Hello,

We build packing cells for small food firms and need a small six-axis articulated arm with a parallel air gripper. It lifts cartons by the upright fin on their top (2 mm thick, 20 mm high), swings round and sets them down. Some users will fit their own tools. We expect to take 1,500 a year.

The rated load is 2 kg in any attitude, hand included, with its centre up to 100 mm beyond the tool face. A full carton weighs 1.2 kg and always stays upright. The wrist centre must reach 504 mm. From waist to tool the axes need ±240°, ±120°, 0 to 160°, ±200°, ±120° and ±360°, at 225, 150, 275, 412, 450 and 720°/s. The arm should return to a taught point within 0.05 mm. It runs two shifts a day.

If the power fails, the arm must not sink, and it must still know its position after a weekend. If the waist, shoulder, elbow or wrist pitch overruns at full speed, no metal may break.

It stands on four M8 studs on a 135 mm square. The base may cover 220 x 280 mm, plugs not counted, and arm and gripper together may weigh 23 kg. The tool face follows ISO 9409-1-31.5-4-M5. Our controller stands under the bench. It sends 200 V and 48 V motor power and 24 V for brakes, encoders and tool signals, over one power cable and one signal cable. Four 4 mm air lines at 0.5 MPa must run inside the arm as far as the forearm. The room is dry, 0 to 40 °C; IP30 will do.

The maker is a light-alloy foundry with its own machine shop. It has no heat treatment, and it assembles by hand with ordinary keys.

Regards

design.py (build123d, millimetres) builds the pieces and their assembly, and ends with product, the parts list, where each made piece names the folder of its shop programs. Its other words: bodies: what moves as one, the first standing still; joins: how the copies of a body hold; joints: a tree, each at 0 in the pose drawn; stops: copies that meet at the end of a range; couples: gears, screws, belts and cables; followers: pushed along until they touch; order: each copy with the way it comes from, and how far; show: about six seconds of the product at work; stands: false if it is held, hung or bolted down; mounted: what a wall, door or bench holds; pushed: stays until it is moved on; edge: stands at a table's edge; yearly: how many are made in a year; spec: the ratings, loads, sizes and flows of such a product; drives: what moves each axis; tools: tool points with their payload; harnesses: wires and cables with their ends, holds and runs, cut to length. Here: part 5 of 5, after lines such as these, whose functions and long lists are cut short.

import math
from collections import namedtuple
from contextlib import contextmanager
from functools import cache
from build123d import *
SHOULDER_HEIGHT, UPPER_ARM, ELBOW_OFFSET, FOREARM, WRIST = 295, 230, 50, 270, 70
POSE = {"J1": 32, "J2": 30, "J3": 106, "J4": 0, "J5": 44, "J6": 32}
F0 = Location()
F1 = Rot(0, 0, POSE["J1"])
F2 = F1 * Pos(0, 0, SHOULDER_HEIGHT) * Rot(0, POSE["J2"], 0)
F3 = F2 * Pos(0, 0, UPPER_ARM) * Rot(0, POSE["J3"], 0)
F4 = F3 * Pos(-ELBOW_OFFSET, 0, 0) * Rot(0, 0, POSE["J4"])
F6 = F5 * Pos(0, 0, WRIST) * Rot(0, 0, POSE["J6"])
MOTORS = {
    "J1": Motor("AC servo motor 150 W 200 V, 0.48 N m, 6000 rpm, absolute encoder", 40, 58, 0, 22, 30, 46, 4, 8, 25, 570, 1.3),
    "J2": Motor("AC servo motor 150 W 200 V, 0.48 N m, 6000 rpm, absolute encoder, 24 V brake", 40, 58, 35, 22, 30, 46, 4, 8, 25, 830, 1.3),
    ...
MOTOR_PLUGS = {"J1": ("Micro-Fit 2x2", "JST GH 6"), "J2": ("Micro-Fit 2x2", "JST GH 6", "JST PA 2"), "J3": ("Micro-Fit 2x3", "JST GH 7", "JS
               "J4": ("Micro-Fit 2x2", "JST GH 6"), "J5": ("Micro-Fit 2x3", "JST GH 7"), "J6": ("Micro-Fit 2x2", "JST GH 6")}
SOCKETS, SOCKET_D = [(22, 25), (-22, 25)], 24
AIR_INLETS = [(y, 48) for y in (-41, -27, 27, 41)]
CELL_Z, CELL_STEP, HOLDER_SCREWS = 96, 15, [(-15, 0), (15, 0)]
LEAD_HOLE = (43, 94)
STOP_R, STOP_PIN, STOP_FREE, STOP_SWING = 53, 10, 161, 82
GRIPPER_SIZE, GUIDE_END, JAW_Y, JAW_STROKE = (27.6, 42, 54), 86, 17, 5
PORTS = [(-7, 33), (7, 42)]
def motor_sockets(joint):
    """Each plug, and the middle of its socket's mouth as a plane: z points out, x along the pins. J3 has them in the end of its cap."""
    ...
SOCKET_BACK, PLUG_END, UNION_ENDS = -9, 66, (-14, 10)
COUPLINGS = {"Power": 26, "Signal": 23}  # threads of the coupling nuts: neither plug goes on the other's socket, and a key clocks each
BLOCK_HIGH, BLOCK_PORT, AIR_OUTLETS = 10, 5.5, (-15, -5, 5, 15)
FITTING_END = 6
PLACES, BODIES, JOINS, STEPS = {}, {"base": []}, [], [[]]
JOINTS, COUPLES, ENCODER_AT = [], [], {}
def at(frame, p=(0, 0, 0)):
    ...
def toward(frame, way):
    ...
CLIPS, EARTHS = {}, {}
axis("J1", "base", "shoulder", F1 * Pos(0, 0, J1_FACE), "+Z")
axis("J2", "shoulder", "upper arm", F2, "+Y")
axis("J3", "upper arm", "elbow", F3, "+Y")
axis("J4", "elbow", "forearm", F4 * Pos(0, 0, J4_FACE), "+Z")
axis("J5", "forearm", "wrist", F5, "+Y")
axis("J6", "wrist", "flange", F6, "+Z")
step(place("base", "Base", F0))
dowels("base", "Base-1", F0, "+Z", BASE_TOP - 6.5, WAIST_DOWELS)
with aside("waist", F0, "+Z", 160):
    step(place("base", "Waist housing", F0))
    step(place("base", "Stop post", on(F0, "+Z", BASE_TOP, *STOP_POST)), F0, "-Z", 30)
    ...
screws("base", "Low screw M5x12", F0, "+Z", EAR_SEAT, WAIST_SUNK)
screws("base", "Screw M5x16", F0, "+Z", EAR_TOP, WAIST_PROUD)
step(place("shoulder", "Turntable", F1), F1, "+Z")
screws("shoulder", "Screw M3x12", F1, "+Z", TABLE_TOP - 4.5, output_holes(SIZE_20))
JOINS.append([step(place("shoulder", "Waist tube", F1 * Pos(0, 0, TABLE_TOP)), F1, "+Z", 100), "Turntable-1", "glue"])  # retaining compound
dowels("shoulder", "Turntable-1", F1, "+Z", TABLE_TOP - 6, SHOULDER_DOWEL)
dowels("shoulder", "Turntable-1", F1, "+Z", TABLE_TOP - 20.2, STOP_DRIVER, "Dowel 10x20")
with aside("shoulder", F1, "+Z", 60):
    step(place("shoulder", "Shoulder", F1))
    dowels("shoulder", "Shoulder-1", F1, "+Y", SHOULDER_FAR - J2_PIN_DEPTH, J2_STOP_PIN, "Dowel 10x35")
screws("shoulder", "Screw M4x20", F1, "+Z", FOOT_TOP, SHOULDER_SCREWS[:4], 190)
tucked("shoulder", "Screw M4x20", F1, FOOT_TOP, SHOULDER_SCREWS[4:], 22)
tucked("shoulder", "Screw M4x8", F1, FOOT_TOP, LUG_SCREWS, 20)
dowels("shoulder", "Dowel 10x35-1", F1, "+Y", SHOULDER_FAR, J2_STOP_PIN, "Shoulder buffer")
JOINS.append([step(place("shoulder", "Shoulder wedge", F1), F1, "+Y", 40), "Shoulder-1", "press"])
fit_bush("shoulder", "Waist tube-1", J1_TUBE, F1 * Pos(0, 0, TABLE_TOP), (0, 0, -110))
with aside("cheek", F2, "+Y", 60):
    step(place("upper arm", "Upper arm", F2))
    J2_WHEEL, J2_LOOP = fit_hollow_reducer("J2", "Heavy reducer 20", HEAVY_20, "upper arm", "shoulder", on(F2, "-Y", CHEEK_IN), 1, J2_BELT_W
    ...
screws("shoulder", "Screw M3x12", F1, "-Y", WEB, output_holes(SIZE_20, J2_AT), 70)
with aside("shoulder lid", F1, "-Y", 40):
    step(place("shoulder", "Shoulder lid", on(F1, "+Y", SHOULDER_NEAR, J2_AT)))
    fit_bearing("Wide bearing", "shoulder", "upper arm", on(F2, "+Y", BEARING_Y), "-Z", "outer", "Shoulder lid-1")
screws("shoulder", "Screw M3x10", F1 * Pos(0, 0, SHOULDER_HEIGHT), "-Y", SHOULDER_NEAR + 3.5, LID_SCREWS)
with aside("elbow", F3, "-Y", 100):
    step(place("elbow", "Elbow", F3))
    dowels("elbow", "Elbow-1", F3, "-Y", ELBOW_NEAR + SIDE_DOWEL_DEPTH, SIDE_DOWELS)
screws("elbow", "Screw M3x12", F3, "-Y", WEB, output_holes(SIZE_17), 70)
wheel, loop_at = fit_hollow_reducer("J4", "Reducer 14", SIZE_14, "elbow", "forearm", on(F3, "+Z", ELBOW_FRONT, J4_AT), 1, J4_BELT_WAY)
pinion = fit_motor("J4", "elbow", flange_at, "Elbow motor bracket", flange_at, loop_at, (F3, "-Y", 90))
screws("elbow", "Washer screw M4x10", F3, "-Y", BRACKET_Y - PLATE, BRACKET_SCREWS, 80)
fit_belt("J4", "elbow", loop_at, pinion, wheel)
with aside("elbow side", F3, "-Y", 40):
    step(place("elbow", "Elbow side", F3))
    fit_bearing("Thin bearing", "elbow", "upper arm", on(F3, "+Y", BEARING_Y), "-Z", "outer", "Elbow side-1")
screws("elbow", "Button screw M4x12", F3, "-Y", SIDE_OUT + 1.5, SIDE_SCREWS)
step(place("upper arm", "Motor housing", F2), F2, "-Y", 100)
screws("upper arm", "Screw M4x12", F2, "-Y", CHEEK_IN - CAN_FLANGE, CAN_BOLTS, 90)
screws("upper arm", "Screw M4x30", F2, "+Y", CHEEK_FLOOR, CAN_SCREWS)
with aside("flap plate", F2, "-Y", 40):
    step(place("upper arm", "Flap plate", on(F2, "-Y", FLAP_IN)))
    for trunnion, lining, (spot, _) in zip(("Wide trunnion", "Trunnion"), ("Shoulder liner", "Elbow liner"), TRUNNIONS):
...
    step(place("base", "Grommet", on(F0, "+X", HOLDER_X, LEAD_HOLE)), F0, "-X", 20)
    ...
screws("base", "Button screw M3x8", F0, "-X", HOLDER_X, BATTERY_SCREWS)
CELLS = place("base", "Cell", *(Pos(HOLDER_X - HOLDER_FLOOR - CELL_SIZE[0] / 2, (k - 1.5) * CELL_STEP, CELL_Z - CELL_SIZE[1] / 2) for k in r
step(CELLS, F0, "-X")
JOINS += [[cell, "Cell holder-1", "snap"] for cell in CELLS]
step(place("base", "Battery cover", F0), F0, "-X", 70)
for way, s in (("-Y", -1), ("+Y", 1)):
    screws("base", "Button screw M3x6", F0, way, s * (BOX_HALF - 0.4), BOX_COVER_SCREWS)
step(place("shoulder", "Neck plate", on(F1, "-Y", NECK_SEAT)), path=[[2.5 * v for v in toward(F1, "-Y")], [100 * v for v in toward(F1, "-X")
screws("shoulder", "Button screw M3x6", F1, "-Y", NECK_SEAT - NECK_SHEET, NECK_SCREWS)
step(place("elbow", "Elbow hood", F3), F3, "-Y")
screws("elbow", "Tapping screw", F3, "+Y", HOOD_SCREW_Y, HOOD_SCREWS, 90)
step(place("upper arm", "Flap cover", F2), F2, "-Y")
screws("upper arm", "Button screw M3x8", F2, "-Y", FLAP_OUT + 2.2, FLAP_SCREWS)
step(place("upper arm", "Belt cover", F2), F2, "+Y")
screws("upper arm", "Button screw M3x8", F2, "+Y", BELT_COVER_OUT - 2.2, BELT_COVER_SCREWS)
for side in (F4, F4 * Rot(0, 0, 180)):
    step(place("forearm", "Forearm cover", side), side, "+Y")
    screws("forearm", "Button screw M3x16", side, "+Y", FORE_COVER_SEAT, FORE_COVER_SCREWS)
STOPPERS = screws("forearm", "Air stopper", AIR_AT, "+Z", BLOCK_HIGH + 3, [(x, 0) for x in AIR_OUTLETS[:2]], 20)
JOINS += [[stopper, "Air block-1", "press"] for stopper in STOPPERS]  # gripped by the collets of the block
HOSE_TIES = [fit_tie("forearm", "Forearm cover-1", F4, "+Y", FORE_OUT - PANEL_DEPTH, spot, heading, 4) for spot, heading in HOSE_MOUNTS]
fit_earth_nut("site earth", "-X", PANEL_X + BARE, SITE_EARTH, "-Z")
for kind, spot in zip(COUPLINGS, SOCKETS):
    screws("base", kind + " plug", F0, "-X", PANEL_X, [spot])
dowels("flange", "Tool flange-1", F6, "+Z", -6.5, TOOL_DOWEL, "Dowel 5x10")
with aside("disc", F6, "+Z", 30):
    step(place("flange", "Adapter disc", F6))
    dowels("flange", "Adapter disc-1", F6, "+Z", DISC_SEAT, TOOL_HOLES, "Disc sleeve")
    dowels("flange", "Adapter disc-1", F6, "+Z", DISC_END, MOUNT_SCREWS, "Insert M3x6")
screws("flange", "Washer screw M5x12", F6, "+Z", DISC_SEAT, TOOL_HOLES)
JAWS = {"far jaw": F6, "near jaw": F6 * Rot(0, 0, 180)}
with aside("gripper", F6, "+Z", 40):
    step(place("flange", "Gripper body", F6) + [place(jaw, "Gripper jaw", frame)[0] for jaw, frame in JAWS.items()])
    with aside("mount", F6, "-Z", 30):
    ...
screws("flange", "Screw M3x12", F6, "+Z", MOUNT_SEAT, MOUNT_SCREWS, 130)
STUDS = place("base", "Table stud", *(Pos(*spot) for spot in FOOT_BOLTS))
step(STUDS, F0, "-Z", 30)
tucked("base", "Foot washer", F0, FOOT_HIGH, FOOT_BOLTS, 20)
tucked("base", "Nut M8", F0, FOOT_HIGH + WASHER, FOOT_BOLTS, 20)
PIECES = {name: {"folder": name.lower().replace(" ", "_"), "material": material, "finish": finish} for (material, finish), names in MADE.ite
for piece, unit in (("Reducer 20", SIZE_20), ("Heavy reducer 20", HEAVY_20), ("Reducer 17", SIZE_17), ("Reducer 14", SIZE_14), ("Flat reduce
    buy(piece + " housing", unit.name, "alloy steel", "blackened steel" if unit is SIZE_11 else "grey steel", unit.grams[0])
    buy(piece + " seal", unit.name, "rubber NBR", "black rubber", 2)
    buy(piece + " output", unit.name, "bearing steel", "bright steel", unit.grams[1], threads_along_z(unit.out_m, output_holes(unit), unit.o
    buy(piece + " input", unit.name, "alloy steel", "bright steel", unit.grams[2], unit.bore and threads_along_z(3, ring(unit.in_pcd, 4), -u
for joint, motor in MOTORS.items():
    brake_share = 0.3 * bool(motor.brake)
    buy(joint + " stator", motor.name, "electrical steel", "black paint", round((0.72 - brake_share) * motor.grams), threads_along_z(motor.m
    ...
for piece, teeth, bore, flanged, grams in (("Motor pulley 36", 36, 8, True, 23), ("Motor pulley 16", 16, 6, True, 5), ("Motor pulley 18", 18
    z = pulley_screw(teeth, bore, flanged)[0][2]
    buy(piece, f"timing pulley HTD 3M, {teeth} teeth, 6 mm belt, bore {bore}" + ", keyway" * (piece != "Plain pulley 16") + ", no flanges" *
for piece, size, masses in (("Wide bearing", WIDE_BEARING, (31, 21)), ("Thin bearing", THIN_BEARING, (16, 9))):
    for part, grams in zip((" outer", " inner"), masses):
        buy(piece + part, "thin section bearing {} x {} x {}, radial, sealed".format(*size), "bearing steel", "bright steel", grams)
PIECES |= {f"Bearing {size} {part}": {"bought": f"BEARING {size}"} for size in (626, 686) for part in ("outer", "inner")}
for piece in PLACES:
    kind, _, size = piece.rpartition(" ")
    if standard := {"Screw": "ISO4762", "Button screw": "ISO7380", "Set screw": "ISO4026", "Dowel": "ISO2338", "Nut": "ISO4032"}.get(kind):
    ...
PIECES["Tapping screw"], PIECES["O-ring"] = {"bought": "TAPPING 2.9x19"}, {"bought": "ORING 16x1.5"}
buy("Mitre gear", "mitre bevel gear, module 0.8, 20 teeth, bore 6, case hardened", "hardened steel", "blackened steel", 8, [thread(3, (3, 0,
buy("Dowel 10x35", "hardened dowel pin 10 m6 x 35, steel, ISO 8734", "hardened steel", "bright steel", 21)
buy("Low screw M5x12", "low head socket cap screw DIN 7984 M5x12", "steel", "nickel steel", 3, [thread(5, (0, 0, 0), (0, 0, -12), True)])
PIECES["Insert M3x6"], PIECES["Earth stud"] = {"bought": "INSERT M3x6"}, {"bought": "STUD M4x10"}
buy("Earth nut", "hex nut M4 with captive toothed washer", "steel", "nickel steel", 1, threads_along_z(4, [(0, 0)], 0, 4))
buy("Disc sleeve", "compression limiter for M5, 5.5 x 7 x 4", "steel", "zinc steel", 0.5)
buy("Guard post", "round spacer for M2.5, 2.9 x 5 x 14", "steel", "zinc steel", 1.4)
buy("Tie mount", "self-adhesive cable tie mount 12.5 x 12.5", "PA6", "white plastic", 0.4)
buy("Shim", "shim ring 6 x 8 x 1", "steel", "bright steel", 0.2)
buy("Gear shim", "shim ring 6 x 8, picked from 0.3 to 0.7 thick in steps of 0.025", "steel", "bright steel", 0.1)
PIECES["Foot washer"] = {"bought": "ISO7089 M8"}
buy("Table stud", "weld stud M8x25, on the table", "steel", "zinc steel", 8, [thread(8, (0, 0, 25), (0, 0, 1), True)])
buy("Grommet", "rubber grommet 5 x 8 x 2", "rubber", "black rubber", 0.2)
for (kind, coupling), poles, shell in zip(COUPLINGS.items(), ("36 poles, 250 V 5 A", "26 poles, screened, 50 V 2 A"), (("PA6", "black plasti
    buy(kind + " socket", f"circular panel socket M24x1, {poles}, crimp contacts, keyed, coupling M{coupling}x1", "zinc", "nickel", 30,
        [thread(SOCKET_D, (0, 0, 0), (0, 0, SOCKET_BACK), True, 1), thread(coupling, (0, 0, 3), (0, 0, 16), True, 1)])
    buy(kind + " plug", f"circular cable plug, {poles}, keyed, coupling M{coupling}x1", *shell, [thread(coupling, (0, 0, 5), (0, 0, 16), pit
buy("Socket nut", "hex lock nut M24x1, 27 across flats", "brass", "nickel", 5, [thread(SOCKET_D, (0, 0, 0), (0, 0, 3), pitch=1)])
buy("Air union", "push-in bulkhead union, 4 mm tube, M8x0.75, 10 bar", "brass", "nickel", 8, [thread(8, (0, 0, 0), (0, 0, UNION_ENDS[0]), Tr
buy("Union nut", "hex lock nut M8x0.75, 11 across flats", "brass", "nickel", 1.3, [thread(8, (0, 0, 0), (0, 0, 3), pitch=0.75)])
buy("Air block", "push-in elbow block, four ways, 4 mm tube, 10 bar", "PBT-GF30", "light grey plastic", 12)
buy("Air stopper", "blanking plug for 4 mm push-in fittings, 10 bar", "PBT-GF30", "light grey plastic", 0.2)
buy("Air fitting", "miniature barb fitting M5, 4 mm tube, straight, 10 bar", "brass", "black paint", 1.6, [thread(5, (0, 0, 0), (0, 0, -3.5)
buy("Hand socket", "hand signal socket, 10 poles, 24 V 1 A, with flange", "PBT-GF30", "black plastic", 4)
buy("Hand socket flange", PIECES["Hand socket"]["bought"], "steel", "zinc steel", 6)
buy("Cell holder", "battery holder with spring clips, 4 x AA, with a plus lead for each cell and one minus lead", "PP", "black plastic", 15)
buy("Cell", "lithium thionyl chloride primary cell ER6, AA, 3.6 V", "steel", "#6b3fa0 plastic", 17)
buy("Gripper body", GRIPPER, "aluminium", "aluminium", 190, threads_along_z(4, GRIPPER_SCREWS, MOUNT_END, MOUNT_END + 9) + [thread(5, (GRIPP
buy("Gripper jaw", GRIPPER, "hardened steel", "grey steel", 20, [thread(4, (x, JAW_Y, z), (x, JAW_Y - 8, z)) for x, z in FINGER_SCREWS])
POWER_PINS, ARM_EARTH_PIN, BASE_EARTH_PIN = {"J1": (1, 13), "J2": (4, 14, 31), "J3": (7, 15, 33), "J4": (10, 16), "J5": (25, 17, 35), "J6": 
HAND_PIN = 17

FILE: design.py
HAND_WIRES = [("HAND_24V", "red"), ("HAND_0V", "black"), *((f"HAND_IN{k}", "white") for k in range(1, 5)), *((f"HAND_OUT{k}", "grey") for k in range(1, 5))]
HOSE, CORE = {"kind": "blue PU air hose", "d": 4}, "flex PTFE 600 V"


def encoder_wires(joint):
    return [("+5V", "red", 0.1), ("GND", "black", 0.1), ("VBAT", "orange", 0.001), (joint + "_DP", "blue", 0.02), (joint + "_DN", "white", 0.02), ("SHIELD", "grey", 0)]


INLET_WIRES = [("+24V", "red", 0.15), ("GND", "black", 0.15), *(wire for joint in MOTORS for wire in encoder_wires(joint)[3:5]), ("SHIELD", "grey", 0)]


def socket_end(kind, numbers):
    """Crimp contacts in the back of a panel socket, in rows of six."""
    y, z = SOCKETS[list(COUPLINGS).index(kind)]
    pins = {str(n): [PANEL_X - SOCKET_BACK, y + 2.6 * ((n - 1) % 6 - 2.5), z + 2.6 * ((n - 1) // 6 - 2.5)] for n in numbers}
    return {"on": f"{kind} socket-1", "by": "ferrule", "at": [sum(p[k] for p in pins.values()) / len(pins) for k in range(3)], "out": [1, 0, 0], "pins": pins}


def motor_ends(joint):
    mouths = [(plug, ENCODER_AT[joint] * mouth.location) for plug, mouth in motor_sockets(joint)]
    return {joint + suffix: {"on": f"{joint} encoder-1", "by": plug, "at": at(mouth), "out": toward(mouth, "+Z"), "row": toward(mouth, "+X")} for suffix, (plug, mouth) in zip("meb", mouths)}


def motor_wires(joint):
    """Three phases and earth, laid up as a quad, and the brake's pair."""
    phase, earth, *brake = POWER_PINS[joint]
    core = f"AWG{24 if '200 V' in MOTORS[joint].name else 26} {CORE}"
    wires = [[f"{joint}_{net}", f"power.{phase + k}", f"{joint}m.{k + 1}", f"{core} {colour}", MOTORS[joint].amps] for k, (net, colour) in enumerate(zip("UVW", ("red", "white", "black")))]
    wires += [["PE", f"power.{earth}", f"{joint}m.4", f"{core} green-yellow", 0]]
    plug, first = ("b", 1) if MOTOR_PLUGS[joint][2:] else ("m", 5)
    return wires + [[f"{joint}_BRAKE{sign}", f"power.{pin + k}", f"{joint}{plug}.{first + k}", f"AWG28 {CORE} {colour}", 0.3] for pin in brake for k, (sign, colour) in enumerate(zip("+-", ("yellow", "blue")))]


def power_pins(joints):
    return [int(wire[1].removeprefix("power.")) for joint in joints for wire in motor_wires(joint)]


def encoder_cores(joint, first):
    return [[net, str(first + k), str(k + 1), colour, amps] for k, (net, colour, amps) in enumerate(encoder_wires(joint))]


def encoder_supply(joint, first):
    return [[net, "board." + pin, f"{joint}e.{k}", f"AWG28 {CORE} {colour}", amps] for net, pin, k, colour, amps in encoder_cores(joint, first)[:3]]


def encoder_pair(joint, first):
    """One screened pair to NEMA WC 27500: two cores of 0.8, a braid and a taped jacket. The screen ends in a pigtail."""
    return {"kind": "2xAWG28 screened twisted pair PTFE robot cable", "d": 2.7, "from": "board", "to": joint + "e", "cores": encoder_cores(joint, first)[3:]}


def board_end(ref):
    return {"board": "Junction board-1", "ref": ref}


def sleeved(*via):
    """The trunk runs greased in a loose PTFE sleeve."""
    return {"via": list(via), "cover": "sleeve"}


def led(frame, *points):
    """Where the fitter leads a run, in a link's frame."""
    return [at(frame, p) for p in points]


ARM_JOINTS, EARTH_CHAIN = list(MOTORS)[1:], [f"{link} earth" for link in ("shoulder", "upper arm", "elbow", "forearm")]
ARM_ENDS = {
    "power": socket_end("Power", [ARM_EARTH_PIN, *power_pins(ARM_JOINTS)]),
    "signal": socket_end("Signal", range(HAND_PIN, HAND_PIN + len(HAND_WIRES))),
    "board": {**board_end("J3"), "fitted_in_place": True},
    "hand": {"on": "Hand socket-1", "by": "JST GH 10", "at": at(HAND_AT, (0, 5.5, BLOCK_PORT)), "out": toward(F4, "+Z"), "row": toward(F4, "+X")},
    **{name: end for joint in ARM_JOINTS for name, end in motor_ends(joint).items()}, **{name: EARTHS[name] for name in EARTH_CHAIN}}
for k, (inlet, x) in enumerate(zip(AIR_INLETS, AIR_OUTLETS), 1):
    ARM_ENDS[f"in{k}"] = {"on": f"Air union-{k}", "by": "fitting", "at": [PANEL_X - UNION_ENDS[0], *inlet], "out": [1, 0, 0]}
    ARM_ENDS[f"out{k}"] = {"on": "Air block-1", "by": "fitting", "at": at(AIR_AT, (x, -5.5, BLOCK_PORT)), "out": toward(F4, "+Z")}
ARM_WIRES = [
    *(wire for k, joint in enumerate(ARM_JOINTS) for wire in motor_wires(joint) + encoder_supply(joint, 6 * k + 1)),
    *(["PE", start, end + ".1", "0.75 mm2 flex PTFE green-yellow"] for start, end in zip([f"power.{ARM_EARTH_PIN}", *(name + ".1" for name in EARTH_CHAIN)], EARTH_CHAIN)),
    *([net, f"signal.{HAND_PIN + k}", f"hand.{k + 1}", f"AWG30 {CORE} {colour}", 0.5 if k < 2 else 0.1] for k, (net, colour) in enumerate(HAND_WIRES))]
ARM_CABLES = [
    *(encoder_pair(joint, 6 * k + 1) for k, joint in enumerate(ARM_JOINTS)),
    *({**HOSE, "from": f"in{k}", "to": f"out{k}"} for k in range(1, 5))]


def gripper_hose(k, fixed, free, loop):
    """Tied to the far forearm cover, and from there in a free loop round the wrist."""
    ends = {"block": {"on": "Air block-1", "by": "fitting", "at": at(AIR_AT, (AIR_OUTLETS[-1 - k], 0, BLOCK_HIGH + 3)), "out": toward(F4, "+Y")},
            "port": {"on": f"Air fitting-{k + 1}", "by": "fitting", "at": at(F6, (GRIPPER_SIZE[0] / 2 + FITTING_END, *PORTS[k])), "out": toward(F6, "+X")}}
    return {"name": f"Gripper hose {k + 1}", "ends": ends, "holds": {"tie": HOSE_TIES[k]}, "runs": [["block", fixed, "tie", free, *loop, "port"]], "cables": [{**HOSE, "from": "block", "to": "port"}]}


def supply_line(name, cable, start, length, way):
    """A cable or hose that hangs over the table's edge, on its way to the controller or the valves."""
    ends = {"robot": {**start, "out": [-1, 0, 0]}, "cabinet": {"by": "open", "at": way[-1], "out": [a - b for a, b in zip(way[-2], way[-1])]}}
    return {"name": name, "ends": ends, "runs": [["robot", length, *way[:-1], "cabinet"]], "cables": [{**cable, "from": "robot", "to": "cabinet"}]}


def plug_end(k):
    kind = list(COUPLINGS)[k]
    return {"on": kind + " socket-1", "drawn": kind + " plug-1", "by": "heavy-duty", "at": [PANEL_X - PLUG_END, *SOCKETS[k]]}


HARNESSES = [
    {"name": "Arm", "after": WIRED_AFTER, "ends": ARM_ENDS, "holds": CLIPS, "wires": ARM_WIRES, "cables": ARM_CABLES,
     "runs": [
         ["power", 150, [-100, 5, 22], [-62, -46, 20], "base"], ["signal", 130, [-85, -34, 20], [-50, -50, 20], "base"], ["board", 135, [-66, -20, 72], [-54, -44, 42], "base"],
         *([f"in{k}", length, [-104, 0.7 * y - 8, 46], [-76, 0.2 * y - 30, 30], [-48, -48, 22], "base"] for k, ((y, _), length) in enumerate(zip(AIR_INLETS, (122, 126, 148, 164)), 1)),
         # The trunk takes each joint as twist, spread over the free length between two clips; wide loops give it that length.
         sleeved("base", 470, *led(F0, (13, -22, 24), (22, 12, 30), (8, 45, 39), (-24, 56, 47), (-52, 38, 52), (-59, 4, 55), (-46, -26, 57), (-20, -35, 63), (-1, -20, 78), (2, -4, 103), (0, 0, 131), (0, 0, 200)), "shoulder"),
         ["shoulder", 70, *led(F1, (-6, 2, 216), (-17, 18, 219)), "shoulder earth"],
         sleeved("shoulder", 250, *led(F2, (18, -5, -17), (13, -33, 1), (-3, -61, -11), (-35, -69, -9), (-47, -67, 23), (-40, -64, 57)), "arm"),
         ["arm", 80, *led(F2, (-30, -60, 68), (-18, -52, 59)), "upper arm earth"],
         *(["arm", length, *led(F2, (-34, -64, 112), (-27, y, 130), (-13, y + 4, 131)), end] for end, length, y in (("J2m", 75, -60), ("J2e", 85, -61), ("J2b", 80, -54))),
         *(["arm", length, *led(F2, (-41, -70, z)), end] for end, length, z in (("J3m", 45, 112), ("J3e", 56, 116), ("J3b", 42, 106))),
         sleeved("arm", 235, *led(F2, (-27, -67, 127), (-5, -69, 155), (11, -69, 188), (5, -56, 221), (-8, -17, 236)), "elbow"),
         *(["elbow", length, *led(F3, (-18, -10, -14), (-22, -27, z), (-40, -33, z)), end] for end, length, z in (("J4m", 82, -27), ("J4e", 88, -20))),
         ["elbow", 60, *led(F3, (-54, 5, -6), (-61, 17, -22)), "elbow earth"],
         sleeved("elbow", 430, *led(F4, (-11, 5, 4), (-37, 12, -5), (-47, 6, -32), (-33, -10, -50), (-9, -22, -45), (6, -22, -21), (6, -11, 6), (0, 0, 32), (0, 0, 60), (-1, 0, 88),
                                    (8, 1, 113), (22, 14, 132), (18, 34, 150), (-4, 40, 159)), "forearm"),
         *(["forearm", length, *led(F4, (-38, 22, 130), *points), end] for end, length, *points in (
             ("J5m", 125, (-20, -8, 128), (4, -30, 134)), ("J5e", 130, (-20, -5, 124), (4, -26, 131)), ("J6m", 65, (-28, 16, 136)), ("J6e", 90, (-22, 10, 130)),
             ("hand", 125, (-28, -20, 122), (-6, -43, 118)), ("forearm earth", 115, (-20, -4, 138), (-12, -22, 147)))),
         *(["forearm", length, *led(F4, (-37, 42, 134), (x, 47, 118)), f"out{k}"] for k, (length, x) in enumerate(((66, -27), (73, -19), (84, -15), (96, -14)), 1))]},
    {"name": "Waist motor", "after": WIRED_AFTER, "ends": {"power": socket_end("Power", power_pins(["J1"])), "J1m": motor_ends("J1")["J1m"]},
     "holds": {"tie": WAIST_TIES[0]},
     "runs": [["power", 150, [-85, 36, 20], "tie", 105, [28, 54, 22], [50, 42, 29], "J1m"]], "wires": motor_wires("J1")},
    {"name": "Waist encoder", "after": WIRED_AFTER, "ends": {"board": board_end("J2"), "J1e": motor_ends("J1")["J1e"]},
     "holds": {"tie": WAIST_TIES[1]},
     "runs": [["board", 145, [-64, 28, 72], [-46, 28, 42], [-34, 32, 16], "tie", 82, [22, 45, 22], [42, 40, 29], "J1e"]], "wires": encoder_supply("J1", 1), "cables": [encoder_pair("J1", 1)]},
    {"name": "Signal inlet", "after": WIRED_AFTER, "ends": {"signal": socket_end("Signal", range(1, len(INLET_WIRES) + 1)), "board": board_end("J1")},
     "runs": [{"via": ["signal", 145, [-90, -24, 30], [-68, -30, 62], "board"], "cover": "twisted"}],
     "wires": [[net, f"signal.{k}", f"board.{k}", f"AWG26 PTFE {colour}", amps] for k, (net, colour, amps) in enumerate(INLET_WIRES, 1)]},
    {"name": "Earth", "after": WIRED_AFTER,
     "ends": {"power": socket_end("Power", [BASE_EARTH_PIN]), "base": EARTHS["base earth"], "plate": EARTHS["plate earth"]},
     "runs": [["power", 80, [-108, 10, 42], "base"], ["base", 80, [-108, -6, 42], "plate"]],
     "wires": [["PE", start, end, "0.75 mm2 flex PTFE green-yellow"] for start, end in ((f"power.{BASE_EARTH_PIN}", "base.1"), ("base.1", "plate.1"))]},
    {"name": "Earth lead", "after": STOPPERS[-1],
     "ends": {"plate": EARTHS["site earth"], "cabinet": {"by": "open", "at": [-222, -4, -95], "out": [0, 0, 1]}},
     "runs": [["plate", 185, [-165, 0, 8], [-210, -2, -10], "cabinet"]], "wires": [["PE", "plate.1", "cabinet.1", "2.5 mm2 green-yellow"]]},
    {"name": "Battery", "after": BOARD_FITTED,
     "ends": {"cells": {"on": "Cell holder-1", "by": "lead", "at": [HOLDER_X - 9, 2 * CELL_STEP + 1.5, CELL_Z], "out": [0, 1, 0], "row": [0, 0, 1], "pitch": 2}, "board": {**board_end("J4"), "fitted_in_place": True}},
     "runs": [["cells", 65, [HOLDER_X, *LEAD_HOLE], [-84, 42, 96], "board"]],
     "wires": [*([f"CELL{k}", f"cells.{k}", f"board.{k}", "AWG26 red", 0.001] for k in range(1, 5)), ["GND", "cells.5", "board.5", "AWG26 black", 0.001]]},
    gripper_hose(0, 115, 420, [[175, 200, 258], [195, 185, 216]]),
    gripper_hose(1, 135, 370, [[234, 200, 250]]),
    supply_line("Motor cable", {"kind": "black motor cable", "d": 13, "amps": 1.3}, plug_end(0), 290, [[-295, 10, -3], [-330, -10, -67], [-335, -32, -135], [-314, -50, -176]]),
    supply_line("Signal cable", {"kind": "light grey signal cable", "d": 8, "amps": 0.5}, plug_end(1), 125, [[-232, -22, 5], [-238, -22, -30], [-237, -22, -75]]),
    *(supply_line(f"Air line {k}", HOSE, {"on": f"Air union-{k}", "by": "fitting", "at": [PANEL_X - UNION_ENDS[1], y, z]}, 220, [[-220, y, 36], [-250, y - 10, -42], [-246, y - 15, -105]]) for k, (y, z) in enumerate(AIR_INLETS, 1)),
]

# Rated and peak N m after the gearing (the lesser of motor x ratio x 0.7 and the reducer's rating), and degrees a second
RATINGS = {"J1": (40, 82, 225), "J2": (49, 113, 150), "J3": (24, 54, 275), "J4": (7.8, 23, 412), "J5": (4.9, 14, 450), "J6": (2.75, 7.4, 720)}
SHUT, OPEN = {jaw: JAW_STROKE for jaw in JAWS}, {jaw: 0 for jaw in JAWS}


def gripper_down(waist, radius, height, roll=0):
    """Joint values that put the wrist centre there, with the flange looking down."""
    reach, forearm = math.hypot(radius, height - SHOULDER_HEIGHT), math.hypot(FOREARM, ELBOW_OFFSET)
    j2 = math.degrees(math.atan2(radius, height - SHOULDER_HEIGHT) - math.acos((UPPER_ARM**2 + reach**2 - forearm**2) / (2 * UPPER_ARM * reach)))
    j3 = math.degrees(math.acos((reach**2 - UPPER_ARM**2 - forearm**2) / (2 * UPPER_ARM * forearm)) + math.atan2(ELBOW_OFFSET, FOREARM))
    return {joint: round(angle - POSE[joint], 1) for joint, angle in zip(POSE, (waist, j2, j3, 0, 180 - j2 - j3, waist + roll))}


product = {
    "name": "Six-axis articulated arm, 2 kg, with air gripper",
    "yearly": 1500,
    "pieces": PIECES,
    "bodies": BODIES,
    "joins": JOINS,
    "joints": JOINTS,
    "couples": COUPLES,
    "followers": [{"joint": "waist stop", "between": ["Stop ring-1", "Dowel 10x20-1"], "pushed": True}],
    "stops": [{"joint": "waist stop", "at": s * STOP_SWING, "between": [buffer, "Stop post-1"]} for s, buffer in zip((-1, 1), WAIST_BUFFERS)],
    "drives": [
        *({"joint": joint, "by": [f"{joint} stator-1", f"{joint} rotor-1"], "rated": rated, "peak": peak, "speed": speed, "brake": bool(MOTORS[joint].brake), **({"with": "J5"} if joint == "J6" else {})}
          for joint, (rated, peak, speed) in RATINGS.items()),
        *({"joint": jaw, "by": ["Gripper body-1", f"Gripper jaw-{k + 1}"], "rated": 42, "peak": 42, "speed": 100} for k, jaw in enumerate(JAWS)),  # one piston moves both jaws together
    ],
    "tools": [{"on": "Tool flange-1", "at": at(F6), "payload_kg": 2}],
    "harnesses": HARNESSES,
    "order": STEPS[0],
    "show": [
        {"move": gripper_down(32, 339, 320), "seconds": 0.5},
        {"move": SHUT, "seconds": 0.3},
        {"move": gripper_down(32, 339, 430), "seconds": 0.6},
        {"move": gripper_down(-80, 420, 430, 90), "seconds": 1.5},
        {"move": gripper_down(-80, 420, 320, 90), "seconds": 0.6},
        {"move": OPEN, "seconds": 0.3},
        {"move": gripper_down(-80, 420, 400, 90), "seconds": 0.4},
        {"move": {"J1": -50, "J2": -35, "J3": -20, "J4": 90, "J5": -100, "J6": 120}, "seconds": 1.1},
        {"move": {joint: 0 for joint in POSE}, "seconds": 1.1},
    ],
    "stands": False,
    "mounted": ["Base-1", *STUDS],
    "edge": [-1, 0, 174],
    "spec": {
        "grams": 19600,
        "flows": [{"of": "air", "bar": 5, "in": at(AIR_AT, (x, -4.5, BLOCK_PORT)), "out": at(AIR_AT, (x, 0, BLOCK_HIGH + 2)), "bore": 2} for x in AIR_OUTLETS[2:]],
    },
}
